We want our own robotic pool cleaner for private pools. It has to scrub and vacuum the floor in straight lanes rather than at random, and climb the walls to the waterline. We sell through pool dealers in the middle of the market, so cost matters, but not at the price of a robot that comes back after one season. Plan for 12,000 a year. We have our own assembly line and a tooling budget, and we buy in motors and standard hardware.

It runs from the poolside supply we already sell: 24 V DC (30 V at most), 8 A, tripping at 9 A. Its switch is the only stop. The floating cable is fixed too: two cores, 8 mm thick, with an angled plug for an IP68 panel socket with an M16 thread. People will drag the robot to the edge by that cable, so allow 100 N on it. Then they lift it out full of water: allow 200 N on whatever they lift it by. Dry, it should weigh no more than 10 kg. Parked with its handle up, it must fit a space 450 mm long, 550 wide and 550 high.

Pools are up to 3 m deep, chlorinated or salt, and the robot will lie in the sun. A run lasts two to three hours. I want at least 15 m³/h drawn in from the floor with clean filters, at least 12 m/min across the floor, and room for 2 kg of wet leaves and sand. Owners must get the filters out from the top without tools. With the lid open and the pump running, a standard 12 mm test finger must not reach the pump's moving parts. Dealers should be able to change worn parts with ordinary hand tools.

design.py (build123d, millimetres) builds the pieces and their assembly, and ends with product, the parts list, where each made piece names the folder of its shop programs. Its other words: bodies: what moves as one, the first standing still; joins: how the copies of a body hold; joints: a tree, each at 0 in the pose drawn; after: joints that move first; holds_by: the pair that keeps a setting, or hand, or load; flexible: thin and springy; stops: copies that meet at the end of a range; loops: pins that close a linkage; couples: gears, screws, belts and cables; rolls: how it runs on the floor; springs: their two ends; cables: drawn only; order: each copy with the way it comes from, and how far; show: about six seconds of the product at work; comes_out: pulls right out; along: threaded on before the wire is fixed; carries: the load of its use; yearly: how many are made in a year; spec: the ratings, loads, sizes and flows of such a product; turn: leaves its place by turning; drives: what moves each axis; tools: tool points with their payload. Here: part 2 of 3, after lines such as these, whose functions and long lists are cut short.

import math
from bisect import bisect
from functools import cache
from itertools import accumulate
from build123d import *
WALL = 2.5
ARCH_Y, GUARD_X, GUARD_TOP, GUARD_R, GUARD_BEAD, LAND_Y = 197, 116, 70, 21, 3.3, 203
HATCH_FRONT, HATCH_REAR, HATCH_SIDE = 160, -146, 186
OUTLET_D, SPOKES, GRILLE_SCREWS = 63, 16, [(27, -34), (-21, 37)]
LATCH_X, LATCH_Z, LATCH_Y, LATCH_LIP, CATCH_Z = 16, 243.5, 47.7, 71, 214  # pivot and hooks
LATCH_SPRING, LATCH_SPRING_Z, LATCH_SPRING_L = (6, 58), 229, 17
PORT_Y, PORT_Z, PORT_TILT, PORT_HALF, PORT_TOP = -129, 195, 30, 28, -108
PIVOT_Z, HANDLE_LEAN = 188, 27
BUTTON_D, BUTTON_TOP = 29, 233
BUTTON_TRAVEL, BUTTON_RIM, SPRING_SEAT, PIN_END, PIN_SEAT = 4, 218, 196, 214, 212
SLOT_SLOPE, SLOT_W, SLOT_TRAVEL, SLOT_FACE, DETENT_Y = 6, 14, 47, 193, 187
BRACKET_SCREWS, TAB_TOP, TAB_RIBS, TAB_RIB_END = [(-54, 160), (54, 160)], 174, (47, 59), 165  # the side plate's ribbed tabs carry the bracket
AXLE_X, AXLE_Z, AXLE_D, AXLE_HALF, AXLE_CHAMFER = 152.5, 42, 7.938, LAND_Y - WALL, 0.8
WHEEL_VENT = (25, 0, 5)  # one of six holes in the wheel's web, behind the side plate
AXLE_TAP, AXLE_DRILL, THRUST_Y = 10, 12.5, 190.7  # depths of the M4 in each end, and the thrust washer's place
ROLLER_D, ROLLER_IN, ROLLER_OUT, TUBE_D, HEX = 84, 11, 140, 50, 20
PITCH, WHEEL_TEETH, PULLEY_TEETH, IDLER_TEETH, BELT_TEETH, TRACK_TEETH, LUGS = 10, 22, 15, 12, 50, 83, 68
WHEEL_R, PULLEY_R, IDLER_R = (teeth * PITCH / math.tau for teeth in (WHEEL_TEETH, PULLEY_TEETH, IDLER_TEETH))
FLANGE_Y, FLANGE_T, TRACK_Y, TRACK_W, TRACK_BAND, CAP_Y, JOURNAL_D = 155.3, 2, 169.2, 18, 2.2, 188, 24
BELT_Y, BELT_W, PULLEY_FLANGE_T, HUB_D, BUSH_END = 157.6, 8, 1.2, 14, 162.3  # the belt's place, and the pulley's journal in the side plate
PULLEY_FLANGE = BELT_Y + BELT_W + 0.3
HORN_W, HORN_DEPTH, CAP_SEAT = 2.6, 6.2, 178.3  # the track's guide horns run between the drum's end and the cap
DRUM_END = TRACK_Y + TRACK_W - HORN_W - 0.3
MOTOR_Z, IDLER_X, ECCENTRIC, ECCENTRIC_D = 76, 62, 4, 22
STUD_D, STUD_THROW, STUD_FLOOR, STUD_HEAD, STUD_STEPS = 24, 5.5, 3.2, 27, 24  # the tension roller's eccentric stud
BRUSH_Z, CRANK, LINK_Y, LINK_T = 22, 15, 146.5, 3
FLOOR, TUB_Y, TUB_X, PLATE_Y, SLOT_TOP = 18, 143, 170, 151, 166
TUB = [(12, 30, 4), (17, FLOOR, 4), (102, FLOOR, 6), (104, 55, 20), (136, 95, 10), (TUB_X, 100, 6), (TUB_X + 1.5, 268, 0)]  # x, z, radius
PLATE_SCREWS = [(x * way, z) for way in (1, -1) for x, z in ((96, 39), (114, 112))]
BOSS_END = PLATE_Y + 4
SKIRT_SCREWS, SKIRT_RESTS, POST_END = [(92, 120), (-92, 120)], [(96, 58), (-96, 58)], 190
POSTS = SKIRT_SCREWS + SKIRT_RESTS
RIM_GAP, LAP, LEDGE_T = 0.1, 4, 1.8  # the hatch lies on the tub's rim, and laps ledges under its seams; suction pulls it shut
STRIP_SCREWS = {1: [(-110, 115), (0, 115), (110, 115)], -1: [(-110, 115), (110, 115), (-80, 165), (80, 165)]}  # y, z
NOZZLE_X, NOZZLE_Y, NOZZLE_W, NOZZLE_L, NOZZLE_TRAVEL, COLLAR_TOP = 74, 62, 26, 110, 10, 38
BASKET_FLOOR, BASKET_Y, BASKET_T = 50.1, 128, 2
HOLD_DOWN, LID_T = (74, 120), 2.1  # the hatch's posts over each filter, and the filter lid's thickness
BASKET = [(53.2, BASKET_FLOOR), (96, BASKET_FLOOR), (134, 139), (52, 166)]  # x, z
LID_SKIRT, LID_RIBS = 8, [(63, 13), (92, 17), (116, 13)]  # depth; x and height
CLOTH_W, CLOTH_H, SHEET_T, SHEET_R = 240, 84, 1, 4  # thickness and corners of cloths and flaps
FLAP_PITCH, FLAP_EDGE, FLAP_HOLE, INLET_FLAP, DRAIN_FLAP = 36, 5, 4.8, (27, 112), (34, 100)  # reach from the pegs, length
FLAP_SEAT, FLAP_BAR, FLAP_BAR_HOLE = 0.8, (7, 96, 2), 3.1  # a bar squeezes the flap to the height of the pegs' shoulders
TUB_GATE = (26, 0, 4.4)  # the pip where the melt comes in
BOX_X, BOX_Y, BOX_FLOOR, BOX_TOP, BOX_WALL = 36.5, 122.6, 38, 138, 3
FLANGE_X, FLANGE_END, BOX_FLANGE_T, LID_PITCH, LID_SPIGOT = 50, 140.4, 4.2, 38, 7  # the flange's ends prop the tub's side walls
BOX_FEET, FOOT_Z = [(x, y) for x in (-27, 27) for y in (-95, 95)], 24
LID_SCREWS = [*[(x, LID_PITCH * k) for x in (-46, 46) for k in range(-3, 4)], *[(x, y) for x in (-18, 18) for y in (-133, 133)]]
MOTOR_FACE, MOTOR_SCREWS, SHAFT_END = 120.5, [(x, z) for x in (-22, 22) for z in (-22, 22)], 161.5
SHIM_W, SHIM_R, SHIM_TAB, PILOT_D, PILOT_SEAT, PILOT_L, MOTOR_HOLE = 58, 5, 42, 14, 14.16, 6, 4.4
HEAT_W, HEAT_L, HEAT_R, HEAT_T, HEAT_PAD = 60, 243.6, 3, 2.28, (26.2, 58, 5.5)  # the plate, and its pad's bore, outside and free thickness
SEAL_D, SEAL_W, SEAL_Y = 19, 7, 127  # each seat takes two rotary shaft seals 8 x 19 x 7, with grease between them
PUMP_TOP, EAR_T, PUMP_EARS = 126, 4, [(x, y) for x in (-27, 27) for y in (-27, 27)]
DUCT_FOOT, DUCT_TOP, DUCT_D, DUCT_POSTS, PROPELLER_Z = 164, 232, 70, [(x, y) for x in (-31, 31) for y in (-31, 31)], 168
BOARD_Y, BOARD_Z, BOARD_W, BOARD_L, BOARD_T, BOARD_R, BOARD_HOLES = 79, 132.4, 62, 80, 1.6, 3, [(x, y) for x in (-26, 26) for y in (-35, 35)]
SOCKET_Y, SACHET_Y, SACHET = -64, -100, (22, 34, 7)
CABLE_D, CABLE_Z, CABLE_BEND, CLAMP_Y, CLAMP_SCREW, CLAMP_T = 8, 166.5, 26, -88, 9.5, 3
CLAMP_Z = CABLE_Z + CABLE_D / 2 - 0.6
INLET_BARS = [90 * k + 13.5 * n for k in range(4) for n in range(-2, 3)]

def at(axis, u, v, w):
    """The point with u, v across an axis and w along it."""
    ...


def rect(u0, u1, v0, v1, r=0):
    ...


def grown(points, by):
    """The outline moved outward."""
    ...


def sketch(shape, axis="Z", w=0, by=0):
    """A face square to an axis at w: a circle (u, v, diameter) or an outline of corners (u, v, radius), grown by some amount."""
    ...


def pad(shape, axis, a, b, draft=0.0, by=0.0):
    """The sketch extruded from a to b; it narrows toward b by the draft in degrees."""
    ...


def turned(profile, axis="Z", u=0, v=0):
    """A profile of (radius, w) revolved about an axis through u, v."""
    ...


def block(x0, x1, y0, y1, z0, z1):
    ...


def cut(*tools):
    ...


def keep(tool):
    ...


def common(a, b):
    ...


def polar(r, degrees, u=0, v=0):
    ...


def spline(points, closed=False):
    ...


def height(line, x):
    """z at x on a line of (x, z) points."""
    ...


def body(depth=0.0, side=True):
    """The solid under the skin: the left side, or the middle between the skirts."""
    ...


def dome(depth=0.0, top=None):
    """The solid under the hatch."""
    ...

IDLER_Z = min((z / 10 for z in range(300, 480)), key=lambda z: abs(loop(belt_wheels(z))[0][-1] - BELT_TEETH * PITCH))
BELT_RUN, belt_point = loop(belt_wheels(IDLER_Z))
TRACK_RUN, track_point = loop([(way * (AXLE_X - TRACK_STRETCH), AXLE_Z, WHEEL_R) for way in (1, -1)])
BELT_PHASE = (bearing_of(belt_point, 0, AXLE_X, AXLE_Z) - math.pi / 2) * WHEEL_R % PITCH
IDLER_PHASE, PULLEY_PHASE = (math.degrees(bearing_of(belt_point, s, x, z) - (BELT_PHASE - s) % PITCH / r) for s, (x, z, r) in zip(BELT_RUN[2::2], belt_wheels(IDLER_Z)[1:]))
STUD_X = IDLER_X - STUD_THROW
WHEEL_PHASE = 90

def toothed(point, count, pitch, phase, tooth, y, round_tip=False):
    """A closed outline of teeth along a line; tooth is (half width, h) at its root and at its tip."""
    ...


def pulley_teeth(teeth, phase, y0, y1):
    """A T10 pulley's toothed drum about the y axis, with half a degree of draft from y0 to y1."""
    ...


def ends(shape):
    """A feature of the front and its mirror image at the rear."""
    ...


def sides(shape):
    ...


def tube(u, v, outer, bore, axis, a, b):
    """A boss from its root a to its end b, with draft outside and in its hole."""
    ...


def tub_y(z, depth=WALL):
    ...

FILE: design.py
def make_button():
    r, top = BUTTON_D / 2, BUTTON_TOP
    with BuildPart() as button:
        revolve(sketch([(0, top - 3.5), (0, top), (7, top - 0.4, 30), (r - 0.3, top - 2.6, 3), (r, BUTTON_RIM), (r - 2, BUTTON_RIM), (r - 2.3, top - 5, 1), (8.5, top - 3.5)], "Z"), Axis.Y)
        add(tube(0, 0, 6.4, 2.35, "Y", top - 3, PIN_END))
    return button.part


def make_lock_pin():
    """Its collar sits in a notch behind the slot until the button is pressed."""
    with BuildPart() as pin:
        add(turned([(3.4, DETENT_Y - 2.6), (9.5, DETENT_Y - 2.6), (9.5, DETENT_Y - 0.5), (9, DETENT_Y), (5, DETENT_Y), (4.75, PIN_END - 0.5), (4.3, PIN_END), (1.6, PIN_END), (1.6, PIN_SEAT), (3.1, PIN_SEAT)], "Y"))
    return pin.part


def coil(outer, wire, length):
    with BuildPart() as spring:
        with BuildSketch():
            Circle(outer / 2)
            Circle(outer / 2 - wire, mode=Mode.SUBTRACT)
        extrude(amount=length)
    return spring.part


BUTTON_COIL, LATCH_COIL = (14, 1, BUTTON_TOP - 3.5 - SPRING_SEAT), (7, 0.7, LATCH_SPRING_L)  # outside, wire, fitted length


def make_button_spring():
    return coil(*BUTTON_COIL)


def make_latch_spring():
    return coil(*LATCH_COIL)


# ---------------------------------------------------------------- chassis
def tub_profile():
    return [*TUB, *[(-x, z, r) for x, z, r in TUB[::-1]]]


def tub_room(depth=WALL):
    """The tub's inside: its side walls are flat outside and take their draft here."""
    across = [(way * tub_y(z, depth), z) for way, z in ((-1, 0), (1, 0), (1, 280), (-1, 280))]
    return common(pad(tub_profile(), "Y", -150, 150, by=-depth), pad(across, "X", -200, 200))


def over_rim(gap=WALL + RIM_GAP):
    """All over the tub's rim, which follows the underside of strips and hatch."""
    rear, front = HATCH_REAR + 2.4, HATCH_FRONT - 2.4
    middle = block(rear, front, -144, 144, 125, 300).cut(dome(gap))
    return [middle, *[block(a, b, -146, 146, 108, 300).cut(body(gap, False)) for a, b in ((-176, rear), (front, 176))]]


def nozzle_outline(way=1):
    return rect(way * NOZZLE_X - NOZZLE_W / 2, way * NOZZLE_X + NOZZLE_W / 2, way * NOZZLE_Y - NOZZLE_L / 2, way * NOZZLE_Y + NOZZLE_L / 2, 12.5)


def motor_slot(by=0.0):
    half = [(13.4, MOTOR_Z - 13.5, 13), (15, SLOT_TOP, 0), (31, SLOT_TOP, 3), (33, 275, 0)]
    return pad([*half, *[(-x, z, r) for x, z, r in half[::-1]]], "Y", -150, 150, by=by)


def foot_wells(depth=0.0):
    return [pad((x, y, 9.4), "Z", FLOOR - 1, FOOT_Z - WALL + depth, 3, depth) for x, y in BOX_FEET]


def peg_shoulder(x, y, z, way):
    """It locates a flap and stops the bar that squeezes it."""
    return pad((x, y, FLAP_HOLE - 0.2), "Z", z - way, z + way * FLAP_SEAT)


DRAIN_PEGS = [(NOZZLE_X + 17, -NOZZLE_Y + k * FLAP_PITCH) for k in (-1, 0, 1)]


def make_chassis():
    with BuildPart() as tub:
        extrude(sketch(tub_profile(), "Y", -TUB_Y), amount=2 * TUB_Y, dir=(0, 1, 0))
        cut(tub_room().cut(*foot_wells(WALL)))
        for top in over_rim():
            cut(top)
        cut(motor_slot(), *foot_wells())
        add([pad(nozzle_outline(way), "Z", FLOOR + 1, COLLAR_TOP, 0.6, 2.9) for way in (1, -1)])
        cut(*[pad(nozzle_outline(way), "Z", FLOOR - 1, COLLAR_TOP + 1, -0.55, 0.3) for way in (1, -1)])
        cut(*[pad(rect(way * x - 3, way * x + 3, -way * NOZZLE_Y - 44, -way * NOZZLE_Y + 44, 2.9), "Z", FLOOR - 1, FLOOR + 4) for way in (1, -1) for x in (NOZZLE_X - 10, NOZZLE_X, NOZZLE_X + 10)])
        pegs = [(way * x, way * y) for way in (1, -1) for x, y in DRAIN_PEGS]
        add([boss for x, y in pegs for boss in (peg_shoulder(x, y, FLOOR, -1), pad((x, y, 6.2), "Z", FLOOR + 1.5, FLOOR + 8, 0.6))])
        cut(*[pad((x, y, 2.35), "Z", FLOOR - 2, FLOOR + 9) for x, y in pegs])
        add(pad(TUB_GATE, "Z", FLOOR + 1, FLOOR - 2.8))
        add([b for x, z in PLATE_SCREWS for b in sides(tube(x, z, 7.6, 2.8, "Y", TUB_Y - 0.5, BOSS_END))])
        cut(*[pad((x, z, 8), "Y", -150, 150) for x, z in SKIRT_SCREWS + BRACKET_SCREWS])  # a driver reaches the screws of skirts and brackets through these
        cut(*[pad((x, y, 3.8), "Z", FLOOR, FOOT_Z + 1) for x, y in BOX_FEET])
        cut(*[pad((y, z, 3.8), "X", way * 160, way * 180) for way in (1, -1) for y, z in STRIP_SCREWS[way]])
    return tub.part


def plate_outline():
    half = [(AXLE_X - 14, 14, 0), (AXLE_X - 8, 72, 0), (126, 134, 8), (60, 134, 0), (60, TAB_TOP, 0), (43, TAB_TOP, 3), (34, 134, 0)]
    return [*half, *[(-x, z, r) for x, z, r in half[::-1]]]


def slot_cover(depth=0.0):
    """The sunk panel that closes the tub's slot over the motor shaft."""
    return pad(rect(-18, 18, 98.6, 200), "Y", TUB_Y + 0.2 + WALL - depth, PLATE_Y + WALL + 1, -1, depth)


def side_plate_hollows(depth=0.0):
    """Posts for the skirt and cups over the tub's bosses, seen from inside."""
    posts = [pad((x, z, 9.4), "Y", TUB_Y - 1, POST_END - WALL + depth, 0.6, depth * 0.8) for x, z in POSTS]
    return posts + [pad((x, z, 8.1), "Y", PLATE_Y - 1, BOSS_END + depth, 1, depth * 0.8) for x, z in PLATE_SCREWS]


def serrations(by=0.0):
    """The ring of teeth round the tension stud's screw, on the side plate and in the stud's floor."""
    y = PLATE_Y + WALL
    tooth = pad([(y - 0.3, -0.5 - by), (y, -0.5 - by), (y + 0.5 + by, 0), (y, 0.5 + by), (y - 0.3, 0.5 + by)], "X", 4.4 - by, 5.9 + by)
    return [tooth.rotate(Axis.Y, 360 * k / STUD_STEPS).moved(Location((STUD_X, 0, IDLER_Z))) for k in range(STUD_STEPS)]


def make_side_plate():
    """Carries the bushes of wheels and pulley, the brush bar, the tension stud, a skirt and a handle bracket. The pulley's boss keeps the brush link on its eccentric."""
    y0, y1, back = PLATE_Y, PLATE_Y + WALL, TUB_Y + 0.2
    with BuildPart() as plate:
        extrude(sketch(plate_outline(), "Y", y0), amount=WALL, dir=(0, 1, 0))
        add(ends(pad((AXLE_X, AXLE_Z, 70), "Y", y0, y1)))
        add(ends(pad((AXLE_X, AXLE_Z, JOURNAL_D + 10.5), "Y", y1, back, 0.8)))
        rib = common(pad(rect(16, 34.8, -0.9, 0.9), "Y", y0 + 1, back, 0.8), pad([(15, y0 + 2), (36, y0 + 2), (36, y0 - 3.5), (15, back + 0.5)], "Z", -2, 2))
        add([r for k in range(12) for r in ends(rib.rotate(Axis.Y, 30 * k).moved(Location((AXLE_X, 0, AXLE_Z))))])
        add([r for z0, x0, x1 in ((70, 22, 132), (97, 12, 130), (131, 19, 121)) for r in ends(pad(rect(x0, x1, z0, z0 + 1.8), "Y", y0 + 1, back, 0.6))])
        add([r for x, z in ((TAB_RIBS[0], 20), (66, 20), (106, 15)) for r in ends(pad(rect(x, x + 1.8, z, 132), "Y", y0 + 1, back, 0.6))])
        web = pad([(y0, 106), (TAB_RIB_END, 126), (TAB_RIB_END, TAB_TOP - 14), (y1, TAB_TOP), (y0, TAB_TOP)], "X", 0, 70)
        add([r for x in TAB_RIBS for r in ends(common(pad(rect(x, x + 2.1, 100, 180), "Y", y0 + 0.9, 170, 0.6), web))])
        add([h.cut(block(-200, 200, 100, back, 0, 200)) for h in side_plate_hollows(WALL)])
        add(common(slot_cover(WALL), block(-40, 40, 100, y1, 90, 134)))
        add(block(-20.5, 20.5, back, back + WALL, 133, SLOT_TOP))
        cut(slot_cover(), *side_plate_hollows())
        add([pad((0, BRUSH_Z, 14), "Y", y0 + 1, y1 + 3.5, 1), pad((STUD_X, IDLER_Z, 7.6), "Y", y0 + 1, back, 0.6), *serrations()])
        add([pad((0, MOTOR_Z, HUB_D + 9.8), "Y", y0 + 1, BUSH_END, 0.6), pad((0, MOTOR_Z, HUB_D + 9.8), "Y", y0 + 1, HUB_Y + 0.3, 0.6)])
        gusset = pad(rect(10.5, 34, -0.9, 0.9), "Y", y1 - 1, BELT_Y - 1.6, 1)
        add([gusset.rotate(Axis.Y, turn).moved(Location((0, 0, MOTOR_Z))) for turn in (-20, 20, 65, 115, 160, 200)])
        cut(pad(rect(CRANK - 6, CRANK + 5, 5, BRUSH_Z + 10, 4), "Y", 140, 160))
        cut(*ends(pad((AXLE_X, AXLE_Z, JOURNAL_D + 5.04), "Y", y1, 140, 0.63)), pad((0, MOTOR_Z, HUB_D + 4.64), "Y", BUSH_END, 140, 0.6), pad((0, BRUSH_Z, 9.4), "Y", 140, 160))
        cut(pad((STUD_X, IDLER_Z, 2.8), "Y", 140, 160))
        cut(*[pad((x, z, 3.8), "Y", y0 - 0.5, 200) for x, z in [*POSTS, *PLATE_SCREWS, *BRACKET_SCREWS]])
    return plate.part


FLOAT_Y, FLOAT_LOOP_Y = LAND_Y - WALL, TRACK_Y + 11  # its outer face, and how far it reaches into the track's loop


def make_body_float():
    """Steps round track and belt, and reaches into the track's loop."""
    half = [(128, 87, 5), (128, 123, 5), (85, 139, 20)]
    outline = [*half, *[(-x, z, r) for x, z, r in half[::-1]]]
    with BuildPart() as foam:
        add(pad(outline, "Y", FLOAT_Y, TRACK_Y + 2, 1))
        add([pad(rect(-110, 110, 30, top, 8), "Y", FLOAT_Y, y, 1) for top, y in ((100, POST_END), (68, FLOAT_LOOP_Y))])
        add(pad([(106, 105, 5), (106, 130, 5), (84, 138.2, 20), (-84, 138.2, 20), (-106, 130, 5), (-106, 105, 5)], "Y", TRACK_Y + 3, PLATE_Y + WALL, 1))
        cut(*ends(pad(rect(TAB_RIBS[0] - 2, TAB_RIBS[1] + 4, 100, 145), "Y", PLATE_Y, TAB_RIB_END + 1, 1)))
        cut(*[pad((x, z, 12.4), "Y", PLATE_Y, FLOAT_Y + 1, 0.6) for x, z in POSTS])
    return foam.part


# ---------------------------------------------------------------- running gear; round pieces turn about their y axis
def make_wheel():
    """One toothed drum takes belt and track side by side, and its end guides the track's horns. Its hub is the journal, and drives the roller by a hexagon."""
    rim, r, face, tip = WHEEL_R - 6.7, JOURNAL_D / 2, FLANGE_Y + FLANGE_T, ROLLER_OUT - 14
    with BuildPart() as wheel:
        add(pulley_teeth(WHEEL_TEETH, WHEEL_PHASE, FLANGE_Y + 1, DRUM_END))
        add(turned([(0, FLANGE_Y), (37, FLANGE_Y), (37.5, FLANGE_Y + 0.5), (37.5, face - 0.5), (36.5, face), (0, face)], "Y"))
        add(turned([(0, ROLLER_OUT + 0.3), (r - 0.5, ROLLER_OUT + 0.3), (r - 0.13, ROLLER_OUT + 1), (r + 0.04, FLANGE_Y + 1), (0, FLANGE_Y + 1)], "Y"))
        add([pad(hexagon(HEX, 1.5), "Y", ROLLER_OUT + 1, tip + 1.7, 0.6), pad(hexagon(HEX, 1.5), "Y", tip + 1.7, tip, 30, -0.15)])
        cut(turned([(0, tip - 1), (5.7, tip - 1), (4.15, tip + 0.6), (4.15, tip + 2.4), (7.3, tip + 4.6), (7.5, ROLLER_OUT + 3), (9, ROLLER_OUT + 4), (9.15, face + 0.3), (rim - 0.32, face + 0.3),
                    (rim - 0.045, DRUM_END - 0.4), (rim + 0.4, DRUM_END + 0.2), (0, DRUM_END + 0.2)], "Y"))
        rib = pad([(10, FLANGE_Y + 1), (rim + 0.5, FLANGE_Y + 1), (rim + 0.5, CAP_SEAT), (rim - 2.5, CAP_SEAT), (rim - 5, FLANGE_Y + 10), (10.2, FLANGE_Y + 10)], "Z", -2, 2)
        rib = common(rib, pad(rect(5, rim + 2, -0.9, 0.9), "Y", FLANGE_Y, CAP_Y, 0.6))
        add([rib.rotate(Axis.Y, 60 * k + 8) for k in range(6)])  # the cap stops on them
        cut(*[pad(WHEEL_VENT, "Y", FLANGE_Y - 1, face + 1).rotate(Axis.Y, 60 * k + 38) for k in range(6)])  # the drum floods and drains through them
    return wheel.part


def hexagon(flats, corner=1.0):
    return [(*polar(flats / math.sqrt(3), 60 * k), corner) for k in range(6)]


def make_wheel_cap():
    rim = WHEEL_R - 6.7
    with BuildPart() as cap:
        add(turned([(4.15, CAP_Y - 4.2), (4.9, CAP_Y - 5), (6.3, CAP_Y - 5), (6.5, CAP_Y), (rim - 2.1, CAP_Y), (rim - 1.9, CAP_SEAT), (rim - 0.5, CAP_SEAT), (rim - 0.065, CAP_SEAT + 1), (rim + 0.025, CAP_Y), (35.5, CAP_Y),
                    (35.3, CAP_Y + 5), (34.5, CAP_Y + 6), (33.4, CAP_Y + 6), (32.6, CAP_Y + 5), (32.4, THRUST_Y - 0.3), (4.9, THRUST_Y - 0.3), (4.15, THRUST_Y - 1.1)], "Y"))
    return cap.part


def make_wheel_bush():
    r, y = JOURNAL_D / 2, PLATE_Y + WALL
    with BuildPart() as bush:
        add(turned([(r + 0.2, TUB_Y + 0.4), (r + 2.1, TUB_Y + 0.4), (r + 2.445, TUB_Y + 1), (r + 2.55, y), (18, y), (18, FLANGE_Y - 0.3), (r + 0.8, FLANGE_Y - 0.3), (r + 0.32, FLANGE_Y - 0.9)], "Y"))
    return bush.part


TUBE_TAPER = 1.25  # on the radius, from end to end


def make_roller_tube():
    r, y0, y1 = TUBE_D / 2, ROLLER_IN + 1, ROLLER_OUT
    with BuildPart() as drum:
        add(turned([(0, y0), (r, y0), (r - TUBE_TAPER, y1 - 1), (r - TUBE_TAPER - 1, y1), (0, y1)], "Y"))
        add([pad((*polar(r - 1.3, 60 * k + 30), 4), "Y", y0, y1 - 8, 0.6) for k in range(6)])  # ribs that carry the sleeve round
        cut(turned([(0, y0), (r - 2.2, y0), (r - 2.2 - TUBE_TAPER, y1 - WALL), (0, y1 - WALL)], "Y"))
        add(pad(hexagon(HEX), "Y", y1 - 1, y1 - 14, 0.6, 2.5))
        cut(pad(hexagon(HEX), "Y", y1 + 0.2, y1 - 1.6, 30, 1))
        cut(pad(hexagon(HEX), "Y", y1 + 1, y1 - 15, 0.6, 0.15), *[pad((*polar(17.5, 60 * k + 30), 5), "Y", y1 - 4, y1 + 1) for k in range(6)])
    return drum.part


def make_roller_plug():
    r, y = TUBE_D / 2 - 2.2, ROLLER_IN + 1
    with BuildPart() as plug:
        add(turned([(4.15, y - 1.4), (5.1, y - 2.4), (r + 4, y - 2.4), (r + 4, y), (r + 0.04, y), (r - 0.05, y + 8), (r - 0.7, y + 9), (r - 2, y + 9), (r - 2.2, y), (6.6, y), (6.4, y + 10), (5.2, y + 10), (4.26, y + 9)], "Y"))
    return plug.part


def make_roller_sleeve():
    r = TUBE_D / 2 - 1.5  # stretched onto its tube
    with BuildPart() as sleeve:
        add(turned([(r, ROLLER_IN + 1), (ROLLER_D / 2, ROLLER_IN + 1), (ROLLER_D / 2, ROLLER_OUT), (r - TUBE_TAPER, ROLLER_OUT)], "Y"))
        fillet([e for e in sleeve.edges().filter_by(GeomType.CIRCLE) if e.radius > 40], 1)
    return sleeve.part


def make_roller_spacer():
    with BuildPart() as spacer:
        add(turned([(4.1, -8.3), (5.1, -9.3), (6.4, -9.3), (7, -8.7), (7.2, 9.3), (5.3, 9.3), (4.3, 8.3)], "Y"))
    return spacer.part


def make_axle():
    with BuildPart() as axle:
        Cylinder(AXLE_D / 2, 2 * AXLE_HALF)
        chamfer(axle.edges().filter_by(GeomType.CIRCLE), AXLE_CHAMFER)
        hole = turned([(r, AXLE_HALF - down) for r, down in ((0, 0), (2, 0), (2, AXLE_TAP), (1.65, AXLE_TAP), (1.65, AXLE_DRILL), (0, AXLE_DRILL + 1))])
        cut(hole, hole.mirror(Plane.XY))
    return axle.part


BELT_TOOTH = ((2.65, -0.93), (1.74, -3.43))  # T10


def make_track():
    """Polyether TPU of Shore 50 D. The band bends about its middle, which lies on the wheels' pitch line. A horn on the outer end of each tooth guides it both ways."""
    pitch, y = TRACK_RUN[-1] / TRACK_TEETH, TRACK_Y + TRACK_W
    (root, _), (tip, low) = BELT_TOOTH
    with BuildPart() as track:
        outside = toothed(track_point, LUGS, TRACK_RUN[-1] / LUGS, 2, ((1.9, TRACK_BAND / 2), (1.4, 5.7)), TRACK_Y, True)
        inside = toothed(track_point, TRACK_TEETH, pitch, 0, ((root, -TRACK_BAND / 2), (tip, low)), TRACK_Y)
        extrude(Face(outside, [inside]), amount=TRACK_W, dir=(0, 1, 0))
        horn = [(-tip + 0.1, low + 0.5), (tip - 0.1, low + 0.5), (1.2, -HORN_DEPTH), (-1.2, -HORN_DEPTH)]
        add([pad([track_point(k * pitch + s, h) for s, h in horn], "Y", y - HORN_W, y) for k in range(TRACK_TEETH)])
    return track.part


def make_drive_belt():
    put = lambda s: Vector(at("Y", *belt_point(s, 1), BELT_Y))
    back = [Edge.make_line(put(a), put(b)) if k % 2 else Edge.make_three_point_arc(put(a), put((a + b) / 2), put(b)) for k, (a, b) in enumerate(zip(BELT_RUN, BELT_RUN[1:]))]
    with BuildPart() as belt:
        extrude(Face(Wire(back), [toothed(belt_point, BELT_TEETH, BELT_RUN[-1] / BELT_TEETH, BELT_PHASE, BELT_TOOTH, BELT_Y)]), amount=BELT_W, dir=(0, 1, 0))
    return belt.part


def d_shaft(d, flat, axis, a, b):
    """The bore for a shaft with a flat on its +x side; it widens toward b."""
    return common(pad((0, 0, d), axis, a, b, -0.55), pad(rect(-d, flat, -d, d), axis, a, b, -0.55))


HUB_Y = LINK_Y + LINK_T + 0.3


def make_drive_pulley():
    """Its hub runs in the side plate's bush, right under the belt. Its flange is outboard and the wheel's inboard, so the belt is held between them."""
    r, top, web = HUB_D / 2, PULLEY_FLANGE + PULLEY_FLANGE_T, PULLEY_FLANGE - 1
    with BuildPart() as pulley:
        add(pulley_teeth(PULLEY_TEETH, PULLEY_PHASE, PULLEY_FLANGE + 0.5, BELT_Y - 0.8))
        add(pad((0, 0, 2 * PULLEY_R + 6), "Y", PULLEY_FLANGE, top))
        cut(pad((0, 0, 2 * PULLEY_R - 12.4), "Y", web, BELT_Y - 2, -1.2))
        add(turned([(0, HUB_Y), (r - 0.5, HUB_Y), (r, HUB_Y + 0.8), (r + 0.15, web + 0.5), (0, web + 0.5)], "Y"))
        cut(d_shaft(8.05, 3.03, "Y", SHAFT_END, HUB_Y - 1), pad((0, 0, 4.3), "Y", 150, 170), pad((0, 0, 8.6), "Y", SHAFT_END + 2, top + 1, -1))
    return pulley.part


def make_pulley_bush():
    r, y = HUB_D / 2, HUB_Y + 0.5
    with BuildPart() as bush:
        add(turned([(r + 0.14, y), (r + 1.8, y), (r + 2.23, y + 0.8), (r + 2.35, BUSH_END), (r + 4.6, BUSH_END), (r + 4.6, BUSH_END + 2), (r + 0.8, BUSH_END + 2), (r + 0.28, BUSH_END + 1.4)], "Y"))
    return bush.part


def make_eccentric():
    y = LINK_Y - 2.3
    with BuildPart() as eccentric:
        add([pad((ECCENTRIC, 0, ECCENTRIC_D + 5), "Y", y, LINK_Y - 0.3), pad((ECCENTRIC, 0, ECCENTRIC_D), "Y", y + 1, HUB_Y, 0.6)])
        cut(pad((ECCENTRIC + 0.4, 0, ECCENTRIC_D - 5.4), "Y", HUB_Y + 1, LINK_Y - 0.3, 0.6))
        add(pad((0, 0, 12.8), "Y", y + 1, HUB_Y, 0.6))
        cut(d_shaft(8.05, 3.03, "Y", y - 1, HUB_Y + 1))
    return eccentric.part


def make_tension_roller():
    r, y, top = STUD_D / 2, PLATE_Y + WALL + 0.3, PULLEY_FLANGE + PULLEY_FLANGE_T
    with BuildPart() as roller:
        add(pulley_teeth(IDLER_TEETH, IDLER_PHASE, PULLEY_FLANGE + 0.5, BELT_Y - 0.8))
        add([pad((0, 0, 2 * IDLER_R + 6), "Y", PULLEY_FLANGE, top), pad((0, 0, STUD_D + 5), "Y", BELT_Y, y, 1)])
        cut(turned([(0, y - 1), (r + 0.11, y - 1), (r + 0.26, top - 0.5), (r + 0.8, top + 0.1), (0, top + 0.1)], "Y"))
    return roller.part


def make_tension_stud():
    """A cup with its screw off centre. It is turned by its hexagon until the belt pulls 25 N; the screw then holds its serrated floor in the side plate's teeth."""
    r, y, head = STUD_D / 2, PLATE_Y + WALL, PULLEY_FLANGE + PULLEY_FLANGE_T + 0.3
    with BuildPart() as stud:
        add(turned([(0, y), (r - 0.35, y), (r - 0.03, y + 0.6), (r + 0.11, head + 0.5), (0, head + 0.5)], "Y"))
        add(pad(hexagon(STUD_HEAD, 2), "Y", head, head + 2.8))
        cut(pad((0, 0, STUD_D - 4.8), "Y", y + STUD_FLOOR, head + 4, -0.8), pad((-STUD_THROW, 0, 3.7), "Y", y - 1, head))
        cut(*[tooth.moved(Location((-IDLER_X, 0, -IDLER_Z))) for tooth in serrations(0.03)])
    return stud.part


def make_brush_link():
    with BuildPart() as link:
        add(pad((ECCENTRIC, MOTOR_Z, ECCENTRIC_D + 6.4), "Y", LINK_Y, LINK_Y + LINK_T))
        add(pad([(ECCENTRIC - 5, MOTOR_Z), (ECCENTRIC + 5, MOTOR_Z), (CRANK + 3.5, BRUSH_Z), (CRANK - 3.5, BRUSH_Z)], "Y", LINK_Y, LINK_Y + LINK_T))
        add(pad((CRANK, BRUSH_Z, 11.5), "Y", LINK_Y, LINK_Y + LINK_T))
        cut(pad((ECCENTRIC, MOTOR_Z, ECCENTRIC_D + 0.4), "Y", 140, 160), pad((CRANK, BRUSH_Z, 6.1), "Y", 140, 160))
    return link.part


BRISTLE_L, BRISTLE_W = 268, 5


def make_brush_bar():
    """A channel for the bristle strip, with hollow journals and a crank at its left end."""
    y = TUB_Y - 4
    with BuildPart() as bar:
        add(pad([(-4.9, -5), (4.9, -5), (5.2, 0), (4.8, 5, 2), (-4.8, 5, 2), (-5.2, 0)], "Y", -y, y))
        add(sides(turned([(0, y - 1), (4.5, y - 1), (4.5, PLATE_Y + 5.4), (3.9, PLATE_Y + 6), (0, PLATE_Y + 6)], "Y")))
        add(sides(pad((0, 0, 12), "Y", PLATE_Y - 3, PLATE_Y - 0.5)))
        add(pad([(0, -4.6), (CRANK + 5, -4.6, 4.5), (CRANK + 5, 4.6, 4.5), (0, 4.6)], "Y", TUB_Y + 0.7, LINK_Y - 0.3))
        add(pad((CRANK, 0, 5.8), "Y", LINK_Y - 1, HUB_Y))
        cut(*sides(pad((0, 0, 5), "Y", PLATE_Y + 7, BRISTLE_L / 2 + 2.5, 0.6)), pad((CRANK, 0, 2.35), "Y", TUB_Y, 160))
        cut(pad(rect(-BRISTLE_W / 2, BRISTLE_W / 2, -BRISTLE_L / 2, BRISTLE_L / 2), "Z", 2.4, -6, -0.6, -0.04))
    return bar.part


def make_bristle_strip():  # it is drawn as fitted, with its barbs squeezed by 0.3 and its bristles bent by 1 on the floor
    w = BRISTLE_W / 2
    barbs = [point for z in (0.4, -2.2) for point in ((w, z), (w - 0.5, z), (w, z - 0.8))]
    half = [(w, 2.4), *barbs, (w, -5.5), (w - 1, -6), (w + 0.5, 0.4 - BRUSH_Z)]
    with BuildPart() as strip_brush:
        add(pad([*half, (0, 0.1 - BRUSH_Z), *[(-x, z) for x, z in half[::-1]]], "Y", -BRISTLE_L / 2, BRISTLE_L / 2))
    return strip_brush.part


# ---------------------------------------------------------------- water path
NOZZLE_TOP, NOZZLE_RING = COLLAR_TOP + NOZZLE_TRAVEL + 2, COLLAR_TOP - 5


def make_nozzle():
    """Slides in the tub's collar; an O-ring seals it and keeps its height."""
    shape = nozzle_outline()
    with BuildPart() as nozzle:
        add(pad(shape, "Z", NOZZLE_TOP, FLOOR - 4))
        add(pad(shape, "Z", NOZZLE_TOP, NOZZLE_TOP - 2, by=2.2))
        cut(pad(shape, "Z", FLOOR - 5, NOZZLE_TOP + 1, 0.6, -2.3))
        cut(pad(shape, "Z", NOZZLE_RING - 1.4, NOZZLE_RING + 1.4, by=1).cut(pad(shape, "Z", 0, 60, by=-1.2)))
    return nozzle.part


def cord_ring(outline, z, cord):
    """An O-ring laid along an outline, before it is squeezed."""
    with BuildPart() as ring:
        add(pad(outline, "Z", z - cord / 2, z + cord / 2, by=cord / 2))
        cut(pad(outline, "Z", z - cord, z + cord, by=-cord / 2))
        fillet([e for e in ring.edges() if e.bounding_box().size.Z < 0.01], cord / 2 - 0.05)
    return ring.part


def make_nozzle_ring():
    return cord_ring(grown(nozzle_outline(), -0.2), NOZZLE_RING, 2)


def basket_body(depth=0.0):
    """The basket's outside, or the room at that depth in it, run on over its rim."""
    a, b, c, d = BASKET
    tall = [a, b, (c[0] + (c[0] - b[0]) * 0.5, c[1] + (c[1] - b[1]) * 0.5), (d[0] - 0.15, d[1] + 17.5)]
    y = BASKET_Y - depth
    return common(pad([(x, z, 3) for x, z in tall], "Y", -140, 140, by=-depth), pad([(1.5 - y, 40), (y - 1.5, 40), (y + 0.2, 200), (-y - 0.2, 200)], "X", 0, 200))


def basket_rim_z(x):
    return height(BASKET[2:], x)


def over_basket(lift=0.0):
    return pad([(30, basket_rim_z(30) + lift), (180, basket_rim_z(180) + lift), (180, 240), (30, 240)], "Y", -150, 150)


def cloth_places():
    """The inner faces of the basket's long walls: origin in the middle, z toward the room."""
    out = []
    for (x0, z0), (x1, z1), way in ((BASKET[0], BASKET[3], 1), (BASKET[1], BASKET[2], -1)):
        up = Vector(x1 - x0, 0, z1 - z0).normalized()
        normal = Vector(up.Z, 0, -up.X) * way
        out.append(Plane(Vector((x0 + x1) / 2, 0, (z0 + z1) / 2) + normal * BASKET_T, x_dir=(0, 1, 0), z_dir=normal).location)
    return out


def basket_windows():
    """Four windows in each long wall, drawn along x."""
    spans = [(57, 30, 72, 144), (97, 155, 63, 127)]
    return [[pad(rect(y, y + 52, z0, z1, 4), "X", x0, x1, -0.6) for y in (-113, -55, 3, 61)] for x0, x1, z0, z1 in spans]


INLET_PEGS, BASKET_CATCH = [(NOZZLE_X - 13, NOZZLE_Y + k * FLAP_PITCH) for k in (-1, 0, 1)], (74, 98, 143)  # catch: x from, x to, z

def make_filter_basket():
    with BuildPart() as basket:
        add(basket_body())
        cut(basket_body(BASKET_T), over_basket())
        cut(*[w for wall in basket_windows() for w in wall])
        add(pad(nozzle_outline(), "Z", BASKET_FLOOR + 1, FLOOR + WALL, 0.6, 5.6).cut(pad(nozzle_outline(), "Z", BASKET_FLOOR, FLOOR, -0.6, 3.1)))
        add(pad(rect(58, 92, -BASKET_Y + 8, -BASKET_Y + 10.2), "Z", BASKET_FLOOR + 1, FLOOR + WALL, 0.6))
        cut(pad(nozzle_outline(), "Z", BASKET_FLOOR - 1, BASKET_FLOOR + 3, by=-2.6))
        top = BASKET_FLOOR + BASKET_T
        add([peg for x, y in INLET_PEGS for peg in (peg_shoulder(x, y, top, 1), pad((x, y, FLAP_BAR_HOLE - 0.04), "Z", top, top + FLAP_SEAT + FLAP_BAR[2], 0.6))])
        rib = pad([(96.6, 54), (98, 54), (113, 74), (133.4, 122), (133.6, 136), (131.6, 136)], "Y", -70, 70)
        add([common(rib, pad(rect(90, 140, y - 1.35, y + 1.35), "Z", 137, 53, 0.52)) for y in (-58, 0, 58)])  # ribs between the outer wall's windows
        x0, x1, z = BASKET_CATCH
        add(sides(pad(rect(x0, x1, BASKET_Y - 1.5, BASKET_Y + 1.2), "Z", z, z + 20, -0.6).cut(over_basket())))
    return basket.part


def make_filter_lid():
    """Two hooks snap under the basket's catches. The long walls' rims stand between spigot and skirts, and the flow presses them tight on these.
    Three ribs keep the lid flat; the middle one is the finger grip."""
    x0, x1, z = BASKET_CATCH
    y, spigot = BASKET_Y + 1.5, rect(54.4, 130.2, -125.4, 125.4, 3)
    with BuildPart() as lid:
        add(common(pad(rect(BASKET[3][0] - 2.4, BASKET[2][0] + 2.4, -y - 2.6, y + 2.6, 2), "Z", 120, 190), over_basket().cut(over_basket(LID_T))))
        add(common(pad(spigot, "Z", 175, 125, 0.6).cut(pad(spigot, "Z", 176, 124, -0.6, -2.4)), over_basket(-5).cut(over_basket(1))))
        for (x, top), out in ((BASKET[3], -1), (BASKET[2], 1)):
            skirt = [(x + out * u, top + h) for u, h in ((0.05, 1), (2.2, 1), (2, -LID_SKIRT), (0.9, -LID_SKIRT), (0.13, 2 - LID_SKIRT))]
            add(common(pad(skirt, "Y", -130, 130), pad(rect(40, 140, -BASKET_Y, BASKET_Y), "Z", top + 2, top - 10, 1)))
        for x, high in LID_RIBS:
            foot = basket_rim_z(x) + LID_T
            side = [(-126, foot - 1), (126, foot - 1), (125.8, foot + 4), (80, foot + high, 40), (-80, foot + high, 40), (-125.8, foot + 4)]
            add(common(pad(side, "X", x - 2, x + 2), pad(rect(x - 0.9, x + 0.9, -130, 130), "Z", foot - 1, foot + 20, 0.6)))
        cut(*sides(block(x0 + 1.5, x1 - 1.5, y - 1.6, y, 130, 180)))
        hook = pad([(y + 0.25, 170), (y + 1.9, 170), (y + 1.5, z - 3.1), (y + 0.3, z - 3.1), (y - 1.1, z - 0.6), (y - 1.1, z - 0.1), (y, z - 0.1)], "X", x0 + 2, x1 - 2)
        add(sides(hook.cut(over_basket(1))))
    return lid.part


def make_filter_cloth():
    with BuildPart() as cloth:
        with BuildSketch():
            RectangleRounded(CLOTH_W, CLOTH_H, SHEET_R)
        extrude(amount=SHEET_T)
    return cloth.part


def flap(reach, length):
    """A rubber flap that is clamped along one edge."""
    with BuildPart() as sheet:
        with BuildSketch():
            with Locations(((reach - FLAP_EDGE) / 2, 0)):
                RectangleRounded(reach + FLAP_EDGE, length, SHEET_R)
            with GridLocations(0, FLAP_PITCH, 1, 3):
                Circle(FLAP_HOLE / 2, mode=Mode.SUBTRACT)
        extrude(amount=SHEET_T)
    return sheet.part


def make_flap_bar():
    """Screwed under the tub, and welded onto the pegs in a basket."""
    with BuildPart() as bar:
        with BuildSketch():
            RectangleRounded(*FLAP_BAR[:2], 2)
            with GridLocations(0, FLAP_PITCH, 1, 3):
                Circle(FLAP_BAR_HOLE / 2, mode=Mode.SUBTRACT)
        extrude(amount=FLAP_BAR[2])
    return bar.part


def make_inlet_flap():
    return flap(*INLET_FLAP)


def make_drain_flap():
    return flap(*DRAIN_FLAP)


# ---------------------------------------------------------------- sealed motor unit
def box_outline():
    return rect(-BOX_X, BOX_X, -BOX_Y - 0.6, BOX_Y + 0.6, 4)


def box_room(by=0.0):
    return pad(box_outline(), "Z", BOX_TOP + 1, BOX_FLOOR + BOX_WALL - by, 0.54, by)


def box_flange():
    return rect(-FLANGE_X, FLANGE_X, -FLANGE_END, FLANGE_END, 10)


def seal_seat(foot):
    """The profile (radius, w) of a seat for two seals, from its shoulder to its lead-in."""
    r, top = SEAL_D / 2, foot + 2 * SEAL_W
    return [(r - 0.24, foot), (r - 0.1, top), (r + 0.7, top + 1.6), (0, top + 1.6)]


BOX_RING, BOX_GROOVE, BOX_END = 3.6, 2.3, BOX_Y + BOX_WALL + 0.03  # the groove's middle, outside the room, and its depth; the end wall's outside at the shaft


def make_motor_box():
    """The O-ring's groove lies over the wall, on a floor as thick as this. Ribs between the screws carry the flange and stiffen the long walls.
    One core pin forms the seat of each gearmotor's pilot and that of its seals. Two gutters on the floor take the right gearmotor's leads past the pump motor."""
    floor, under = BOX_FLOOR + BOX_WALL, BOX_TOP - BOX_FLANGE_T
    with BuildPart() as box:
        add(box_room(BOX_WALL))
        add(pad(box_flange(), "Z", BOX_TOP, under, 1))
        add(pad(box_outline(), "Z", under + 0.1, BOX_TOP - BOX_GROOVE - BOX_WALL, 45, BOX_RING + 4))
        side = [(BOX_X, floor + 6), (BOX_X + 3, floor + 6), (BOX_X + 9, floor + 30), (BOX_X + 9.5, under - 10), (FLANGE_X - 1, under + 0.5), (BOX_X, under + 0.5)]
        ribs = [common(pad(side, "Y", y - 3, y + 3), pad(rect(30, 55, y - 1.4, y + 1.4), "Z", BOX_TOP - 2, floor, 0.52)) for y in (LID_PITCH * (k + 0.5) for k in range(-3, 3))]
        add([r for rib in ribs for r in ends(rib)])
        add([pad((x, y, 7), "Z", BOX_TOP - 3, BOX_TOP - 12, 1) for x, y in LID_SCREWS])
        ties = [rect(*sorted((x, x * 0.8)), y - 1.1, y + 1.1) if abs(x) > BOX_X else rect(x - 1.1, x + 1.1, *sorted((y, y * 0.93))) for x, y in LID_SCREWS]
        add([pad(tie, "Z", BOX_TOP - 3, BOX_TOP - 11.5, 1) for tie in ties])
        cut(box_room(), block(-60, 60, -150, 150, BOX_TOP, 150))
        add(ends(pad(rect(HEAT_W / 2 + 0.2, HEAT_W / 2 + 2, -60, 60), "Z", floor - 1, floor + 5.5, 1)))
        add([tube(x, y, 7.6, 2.8, "Z", BOX_FLOOR + 0.5, FOOT_Z) for x, y in BOX_FEET])
        r = SEAL_D / 2 + 3.5
        housing = pad([(r, MOTOR_Z - r, r - 0.01), (r, 98.4, 2), (-r, 98.4, 2), (-r, MOTOR_Z - r, r - 0.01)], "Y", BOX_Y + 1, TUB_Y - 0.5, 0.6)
        hollow = pad(rect(2.4 - r, r - 2.4, MOTOR_Z + 10.5, 96, 0.8), "Y", BOX_END + 0.3, TUB_Y, -0.6).cut(pad((0, MOTOR_Z, 2 * r), "Y", BOX_Y, TUB_Y + 1, 0.6))
        add(sides(housing.cut(hollow)))  # the seal's housing fills the slot in the tub
        cut(pad(box_outline(), "Z", BOX_TOP - BOX_GROOVE, BOX_TOP + 1, by=BOX_RING + 2.1).cut(pad(box_outline(), "Z", 130, 150, by=BOX_RING - 2.1)))
        pilot = [(0, BOX_Y - 2), (PILOT_SEAT / 2, BOX_Y - 2), (PILOT_SEAT / 2, SEAL_Y)]
        cut(*sides(turned([*pilot, *seal_seat(SEAL_Y)], "Y", 0, MOTOR_Z)))
        cut(*[pad((x, MOTOR_Z + z, MOTOR_HOLE), "Y", -130, 130) for x, z in MOTOR_SCREWS], *[pad((x, y, 2.7), "Z", BOX_TOP + 1, BOX_TOP - 13, -0.6) for x, y in LID_SCREWS])
    return box.part


def make_box_ring():
    return cord_ring(grown(box_outline(), BOX_RING), BOX_TOP - BOX_GROOVE + 1.5, 3)


LID_TOP = BOX_TOP + BOX_WALL
PUMP_SEAL_Z = LID_TOP + 1


def wall_round(shape, a, b):
    """A low wall that stands round an outline."""
    return pad(shape, "Z", a, b, 0.6, 2).cut(pad(shape, "Z", a, b + (b - a), -0.6))


def make_box_lid():
    """Its spigot enters the box before the O-ring is touched, and stiffens both. Bars round the duct's mouth keep fingers from the propeller. The cable is clamped on its saddle."""
    with BuildPart() as lid:
        extrude(sketch(box_flange(), "Z", BOX_TOP), amount=BOX_WALL, dir=(0, 0, 1))
        spigot = pad(box_outline(), "Z", BOX_TOP + 0.5, BOX_TOP - LID_SPIGOT + 1.5, 0.6, -0.15).fuse(pad(box_outline(), "Z", BOX_TOP - LID_SPIGOT + 1.5, BOX_TOP - LID_SPIGOT, 25, -0.22))
        add(spigot.cut(pad(box_outline(), "Z", BOX_TOP + 1, BOX_TOP - LID_SPIGOT - 1, -0.6, -2.5)))
        add([tube(x, y, 7.4, 2.9, "Z", BOX_TOP + 0.5, PUMP_TOP) for x, y in PUMP_EARS])
        add([tube(x, y, 7.6, 2.8, "Z", LID_TOP - 0.5, DUCT_FOOT) for x, y in DUCT_POSTS])
        bar = pad(rect(DUCT_D / 2 + 2.5, DUCT_D / 2 + 7.5, -1.15, 1.15, 0.9), "Z", LID_TOP - 0.5, DUCT_FOOT - 0.3, 0.6)
        add([bar.rotate(Axis.Z, turn) for turn in INLET_BARS])
        add([tube(x, BOARD_Y + y, 6.2, 2.4, "Z", BOX_TOP + 0.5, BOARD_Z) for x, y in BOARD_HOLES])
        add([pad((0, 0, SEAL_D + 6.6), "Z", LID_TOP - 1, PUMP_SEAL_Z + 2 * SEAL_W + 1, 0.6), wall_round((0, 0, 22.1), BOX_TOP, BOX_TOP - 8)])
        add(wall_round(rect(-SACHET[0] / 2, SACHET[0] / 2, SACHET_Y - SACHET[1] / 2, SACHET_Y + SACHET[1] / 2, 2), BOX_TOP, BOX_TOP - 6))
        rim = wall_round(grown(box_outline(), BOX_RING - 1), LID_TOP, LID_TOP + 6)
        add([common(rim, pad(rect(-50, 50, y0, y1), "Z", LID_TOP, LID_TOP + 7, 20)) for y0, y1 in ((-140, -44), (44, 140))])
        add([pad(rect(x - 1, x + 1, y0, y1), "Z", LID_TOP - 1, LID_TOP + 5, 1) for x in (-24, 24) for y0, y1 in ((-126, -44), (44, 126))])
        add([pad(rect(-BOX_X - BOX_RING, BOX_X + BOX_RING, y - 1.1, y + 1.1), "Z", LID_TOP - 1, LID_TOP + 5.5, 1) for y in (CLAMP_Y, -CLAMP_Y)])
        stay = pad([(CLAMP_Y - 2.5, LID_TOP - 1), (CLAMP_Y - 2.5, CLAMP_Z - 6), (-126, LID_TOP + 4), (-126, LID_TOP - 1)], "X", -20, 20)
        add([common(stay, pad(rect(x - 1.1, x + 1.1, -130, 0), "Z", LID_TOP - 1, CLAMP_Z, 0.6)) for x in (-CLAMP_SCREW, CLAMP_SCREW)])
        saddle = rect(-CLAMP_SCREW, CLAMP_SCREW, CLAMP_Y - 5.5, CLAMP_Y + 5.5, 3)
        add(pad(saddle, "Z", CLAMP_Z, LID_TOP - 0.5, -0.6))
        cut(pad(saddle, "Z", CLAMP_Z + 1, LID_TOP, 0.6, -1.7))
        add([pad((x, CLAMP_Y, 7.6), "Z", CLAMP_Z, LID_TOP - 0.5, -0.6) for x in (-CLAMP_SCREW, CLAMP_SCREW)])
        cut(*[pad((x, CLAMP_Y, d), "Z", a, b, 0.56) for x in (-CLAMP_SCREW, CLAMP_SCREW) for d, a, b in ((2.9, CLAMP_Z + 1, CLAMP_Z - 12), (3.4, BOX_TOP - 1, CLAMP_Z - 15))])
        r = CABLE_D / 2
        cut(pad([(-r + 0.2, CABLE_Z - r + 0.4, r - 0.4), (r - 0.2, CABLE_Z - r + 0.4, r - 0.4), (r + 0.2, CLAMP_Z + 1), (-r - 0.2, CLAMP_Z + 1)], "Y", CLAMP_Y - 8, CLAMP_Y + 8))
        cut(turned([(0, 130), (4.6, 130), (4.6, PUMP_SEAL_Z), *seal_seat(PUMP_SEAL_Z)]))
        cut(pad((0, SOCKET_Y, 16.3), "Z", 130, 145))  # for the socket's M16 thread
        cut(*[pad((x, y, 3.8), "Z", 130, 145) for x, y in LID_SCREWS])
    return lid.part


def make_cable_clamp():
    """Its tooth bends the floating cable into the saddle, so that no pull reaches plug or socket. Its lower edges are rounded for the cable."""
    half = CLAMP_SCREW + 5
    with BuildPart() as clamp:
        add(pad([(CLAMP_Y - 7, CLAMP_Z, 1.5), (CLAMP_Y + 7, CLAMP_Z, 1.5), (CLAMP_Y + 7, CLAMP_Z + CLAMP_T), (CLAMP_Y - 7, CLAMP_Z + CLAMP_T)], "X", -half, half))
        add(pad(rect(-3.5, 3.5, CLAMP_Y - 1.5, CLAMP_Y + 1.5), "Z", CLAMP_Z + 0.2, CLAMP_Z - 0.8, 30))
        cut(*[pad((x, CLAMP_Y, 3.8), "Z", CLAMP_Z - 1, CLAMP_Z + 4) for x in (-CLAMP_SCREW, CLAMP_SCREW)])
    return clamp.part


def make_motor_shim():
    """A wedge on the gearmotor's pilot. It takes up the wall's draft, so that the motor stands square and its screws clamp solid plastic. Its tab fits in the box only upward."""
    half = SHIM_W / 2
    with BuildPart() as shim:
        add(pad(rect(-half, half, MOTOR_Z - half, MOTOR_Z + half, SHIM_R), "Y", MOTOR_FACE, BOX_Y + 2))
        add(pad(rect(-9, 9, MOTOR_Z, MOTOR_Z + SHIM_TAB, SHIM_R), "Y", MOTOR_FACE, BOX_Y + 2))
        keep(box_room())
        cut(*[pad((x, MOTOR_Z + z, d), "Y", MOTOR_FACE - 1, BOX_Y + 2) for x, z, d in [(0, 0, PILOT_D + 0.3), *[(x, z, MOTOR_HOLE) for x, z in MOTOR_SCREWS]]])
    return shim.part


def make_heat_plate():
    """Lies in thermal paste and spreads the pump motor's heat over the box's wet floor. The pad under the motor presses it down."""
    with BuildPart() as plate:
        with BuildSketch():
            RectangleRounded(HEAT_W, HEAT_L, HEAT_R)
        extrude(amount=HEAT_T)
    return plate.part


def duct_body(by=0.0):
    r, top = DUCT_D / 2, OUTLET_D / 2
    bore = [(r + 4, DUCT_FOOT), (r + 0.4, DUCT_FOOT + 5), (r, DUCT_FOOT + 30), (top + 0.1, DUCT_TOP - 8), (top, DUCT_TOP)]
    return turned([(0, DUCT_FOOT), *[(a + by, z) for a, z in bore], (0, DUCT_TOP)])


def make_duct():
    """Stands on the lid's posts round the propeller. Vanes keep fingers out of its top when the hatch is open. The latch hooks under its two lugs."""
    with BuildPart() as duct:
        add(duct_body(WALL))
        add([pad(rect(30, 49.5, -5.5, 5.5, 5), "Z", DUCT_FOOT, DUCT_FOOT + WALL).rotate(Axis.Z, 45 + 90 * k) for k in range(4)])
        add(sides(block(LATCH_X - 12, LATCH_X - 0.5, 28, LATCH_Y + 5, CATCH_Z + 0.8, CATCH_Z + 3.8)))
        add(sides(pad(rect(LATCH_X - 12, LATCH_X - 9.8, 28, LATCH_Y - 2), "Z", CATCH_Z + 2, CATCH_Z + 10, 1)))
        cut(duct_body())
        vane = pad([(-0.85, DUCT_TOP), (0.85, DUCT_TOP), (0.7, DUCT_TOP - 6), (-0.7, DUCT_TOP - 6)], "X", 8, OUTLET_D / 2 + 0.9)
        add([tube(0, 0, 18.8, 15, "Z", DUCT_TOP, DUCT_TOP - 6), pad((0, 0, 17), "Z", DUCT_TOP, DUCT_TOP - 2), *[vane.rotate(Axis.Z, 360 * k / SPOKES) for k in range(SPOKES)]])
        cut(*[turned([(0, DUCT_FOOT - 1), (1.9, DUCT_FOOT - 1), (1.9, DUCT_FOOT + WALL), (3.6, DUCT_FOOT + WALL), (3.7, DUCT_FOOT + 9), (0, DUCT_FOOT + 9)], "Z", x, y) for x, y in DUCT_POSTS])
    return duct.part


BLADES, BLADE_SWEEP, BLADE_RISE, PROPELLER_H = 3, 84, 13, 20
BLADE_ROOT, BLADE_TIP = (5, 4), (DUCT_D / 2 - 1.2, 2.2)  # radius, and thickness along the axis


def blade_face(by=0.0):
    """A blade's middle face: a left-handed helicoid of 56 mm lead."""
    turn = BLADE_SWEEP / 2 + by * 4
    rows = [Wire([spline([(*polar(r, turn * t / 3), PROPELLER_H / 2 - turn * t / 3 * BLADE_RISE / BLADE_SWEEP) for t in range(-3, 4)])]) for r in (BLADE_ROOT[0] - by, BLADE_TIP[0] + by)]
    return Shell.make_loft(rows, ruled=True).face()


def blade_section(turn):
    """A blade's section through the axis. It thickens toward the root, where the blade stands steepest and is bent most."""
    z = PROPELLER_H / 2 - turn * BLADE_RISE / BLADE_SWEEP
    return Wire.make_polygon([(*polar(r, turn), z + way * thick / 2) for (r, thick), way in ((BLADE_ROOT, -1), (BLADE_TIP, -1), (BLADE_TIP, 1), (BLADE_ROOT, 1))])


def make_propeller():
    with BuildPart() as propeller:
        add(pad((0, 0, 13), "Z", 0, PROPELLER_H, 0.6))
        blade = Solid.make_loft([blade_section(BLADE_SWEEP * k / 6) for k in range(-3, 4)])
        add([blade.rotate(Axis.Z, 360 * k / BLADES) for k in range(BLADES)])
        cut(d_shaft(6.02, 2.51, "Z", PROPELLER_H - 2, -1), pad((0, 0, 3.3), "Z", 0, 30))
    return propeller.part


SLEEVE_RIM, SLEEVE_L = 1.9, 16  # depth of its rim under the port's floor, which squeezes it, and its length


def make_port_sleeve():
    """A cup that closes the port from inside; its neck grips the cable. It folds, and goes out through the port with cable and plug."""
    neck = CABLE_D / 2 - 0.25
    with BuildPart() as sleeve:
        add(turned([(17, 0), (18.8, 0), (18.6, -7.5), (neck + 1.9, -12), (neck + 1.8, -SLEEVE_L), (neck, -SLEEVE_L), (neck, -10.7), (16.8, -6.2)]))
    return sleeve.part


def make_control_board():
    with BuildPart() as board:
        with BuildSketch():
            RectangleRounded(BOARD_W, BOARD_L, BOARD_R)
            with Locations(*BOARD_HOLES):
                Circle(1.6, mode=Mode.SUBTRACT)
        extrude(amount=BOARD_T)
    return board.part


# ---------------------------------------------------------------- bought parts
def make_drive_motor():
    """Gearbox, can and Hall sensor behind the mounting face at y = 0, and the pilot before it."""
    with BuildPart() as motor:
        add(pad(rect(-29, 29, -29, 29, 6), "Y", 0, -10))
        add(turned([(0, -1), (PILOT_D / 2, -1), (PILOT_D / 2, PILOT_L - 0.6), (PILOT_D / 2 - 0.6, PILOT_L), (0, PILOT_L)], "Y"))
        add(turned([(0, -9), (27, -9), (27, -26), (29.5, -26), (29.5, -78), (27.5, -80), (18, -80), (18, -85), (0, -85)], "Y"))
        cut(pad((0, 0, 8.06), "Y", PILOT_L + 1, -14), *[pad((x, z, 4), "Y", 1, -9) for x, z in MOTOR_SCREWS])
    return motor.part


def make_drive_shaft():
    end = SHAFT_END - MOTOR_FACE
    with BuildPart() as shaft:
        add(turned([(0, -13.9), (4, -13.9), (4, end - 0.6), (3.4, end), (2, end), (2, end - 10), (0, end - 10)], "Y"))
        cut(block(3, 5, LINK_Y - 2.3 - MOTOR_FACE, end + 1, -5, 5))
    return shaft.part


def make_pump_motor():
    """Can and eared cap under z = 0."""
    with BuildPart() as motor:
        add(turned([(0, 9), (11, 9), (11, 0), (32, 0), (32, -7), (31.3, -7), (31.3, -76), (29, -78), (13, -78), (13, -82), (0, -82)]))
        add([pad(rect(20, 42.6, -4.4, 4.4, 4.3), "Z", 0, -EAR_T).rotate(Axis.Z, 45 + 90 * k) for k in range(4)])
        cut(pad((0, 0, 8.06), "Z", 10, -20), *[pad((x, y, 3.8), "Z", 1, -5) for x, y in PUMP_EARS])
    return motor.part


def make_pump_shaft():
    step, end = PROPELLER_Z - PUMP_TOP, PROPELLER_Z + PROPELLER_H - 2 - PUMP_TOP
    with BuildPart() as shaft:
        add(turned([(0, -19.9), (4, -19.9), (4, step - 1), (3.6, step), (3, step), (3, end), (1.5, end), (1.5, end - 8), (0, end - 8)]))
        cut(block(2.5, 5, -5, 5, step, end + 1))
    return shaft.part


def make_shaft_seal():
    r, h, w = 4, (SEAL_D - 8) / 2, SEAL_W
    ring = [(0.93, 0), (1, 0.1), (1, 0.9), (0.93, 1), (0.76, 1), (0.72, 0.95), (0.72, 0.28)]
    lip = [(0.3, 0.28), (0.25, 0.42), (0.3, 0.56), (0.4, 0.62), (0.4, 0.72), (0.36, 0.88), (0.3, 0.95), (0.23, 0.95), (0, 0.72), (0.205, 0.28), (0.22, 0)]
    with BuildPart() as seal:
        add(turned([*[(r + a * h, b * w) for a, b in ring], *[(r + a * w, b * w) for a, b in lip]]))
    return seal.part


def make_socket():
    with BuildPart() as socket:
        add(turned([(0, -14), (6, -14), (6, -11), (8, -11), (8, 0), (11, 0), (11, 3), (9, 3), (9, 15), (7, 15), (7, 4), (0, 4)]))
        add([pad((x, 0, 2), "Z", 3, 12) for x in (-3, 3)])
        add(block(-0.9, 0.9, 5.6, 7.5, 3, 15))  # key
    return socket.part


def make_cable_plug():
    """The floating cable's angled plug, about the socket's axis, and the cable as far as the port."""
    z, tilt = CABLE_Z - LID_TOP, math.radians(PORT_TILT)
    way = Vector(0, -math.sin(tilt), math.cos(tilt))
    top = z + CABLE_BEND * (1 - math.sin(tilt))
    end = Vector(0, PORT_Y - SOCKET_Y + (PORT_Z - LID_TOP - top) * math.tan(tilt), top)
    start = Vector(0, end.Y + CABLE_BEND * math.cos(tilt), z)
    path = Wire([Edge.make_line((0, -10, z), start), Edge.make_tangent_arc(start, (0, -1, 0), end), Edge.make_line(end, end + way * 6)])
    with BuildPart() as plug:
        add(turned([(0, 4.3), (6.3, 4.3), (6.9, 5), (6.9, 15), (8.4, 15), (8.4, 17), (7, 17), (7, z + 5.5), (5.5, z + 7), (0, z + 7)]))
        add(turned([(0, 0), (5.5, 0), (5, -14), (0, -14)], "Y", 0, z))
        sweep(Face(Wire.make_circle(CABLE_D / 2, Plane((0, -10, z), z_dir=(0, -1, 0)))), path)
        cut(*[pad((x, 0, 2), "Z", 3, 13) for x in (-3, 3)], block(-1, 1, 5.5, 7.5, 3, 15))
    return plug.part


def make_plug_nut():
    with BuildPart() as nut:
        add(turned([(9, 6), (12.5, 6), (12.5, 18), (11.5, 19), (7.15, 19), (7.15, 17), (9, 17)]))
        cut(*[pad((*polar(13.5, 30 * k), 4), "Z", 5, 20) for k in range(12)])
    return nut.part


def make_socket_nut():
    with BuildPart() as nut:
        add(pad(hexagon(20), "Z", 0, 4))
        cut(pad((0, 0, 16), "Z", -1, 5))
    return nut.part


def make_desiccant():
    with BuildPart() as sachet:
        Box(SACHET[0] + 0.8, SACHET[1] + 0.8, SACHET[2], align=(Align.CENTER, Align.CENTER, Align.MAX))
        fillet(sachet.edges(), 2)
    return sachet.part


def pan_screw(d, length, head, high, point):
    """A pan head with a cross recess on z = 0, the shank below."""
    r, h = d / 2, head / 2
    tip = [(0.2 * r, -length), (r, 0.8 * d - length)] if point else [(0.78 * r, -length), (r, 0.12 * d - length)]
    with BuildPart() as screw:
        add(turned([(0, -length), *tip, (r, 0), (h, 0), (h, 0.55 * high), (0.88 * h, 0.82 * high), (0.64 * h, high), (0, high)]))
        blade = pad([(-0.52 * h, high + 0.1), (0.52 * h, high + 0.1), (0.15 * h, 0.35 * high), (-0.15 * h, 0.35 * high)], "Y", -0.11 * d, 0.11 * d)
        cut(blade, blade.rotate(Axis.Z, 90))
    return screw.part


def washer(bore, outer, thick):
    with BuildPart() as ring:
        with BuildSketch():
            Circle(outer / 2)
            Circle(bore / 2, mode=Mode.SUBTRACT)
        extrude(amount=thick)
    return ring.part


HINGE_PIN = 14


def make_hinge_pin():
    with BuildPart() as pin:
        Cylinder(1.5, HINGE_PIN, align=(Align.CENTER, Align.CENTER, Align.MIN))
        chamfer(pin.edges().filter_by(GeomType.CIRCLE), 0.3)
        cut(*[pad([(1.2, 0), (1.6, -0.25), (1.6, 0.25)], "Z", 1, HINGE_PIN - 1).rotate(Axis.Z, 120 * k) for k in range(3)])
    return pin.part


# ---------------------------------------------------------------- places
def aim(point, way):
    """A place whose z axis points that way."""
    return Plane(point, z_dir=way).location


X, Y, Z = Vector(1, 0, 0), Vector(0, 1, 0), Vector(0, 0, 1)
HERE = Location()
SIDES = [HERE, Rot(0, 0, 180)]  # the right side's running gear is the left's, turned half round
WHEELS = [side * Pos(x, 0, AXLE_Z) * Rot(0, turn, 0) for side in SIDES for x, turn in ((AXLE_X, 0), (-AXLE_X, 180 / WHEEL_TEETH))]
HANDLE = Location((0, 0, PIVOT_Z), (0, -HANDLE_LEAN, 0))
ARMS = [HANDLE * side for side in SIDES]
BOARD = Location((0, BOARD_Y, BOARD_Z), (0, 180, 0))
HANDLE_RANGE, HATCH_OPEN, LATCH_OPEN = [-66.4, 130.7], 164.7, 22.7

if __name__ == "__main__":
    big, small, short, tiny = pan_screw(3.5, 13, 6.6, 2.9, True), *(pan_screw(2.9, length, 5.5, 2.4, True) for length in (13, 9.5, 6.5))
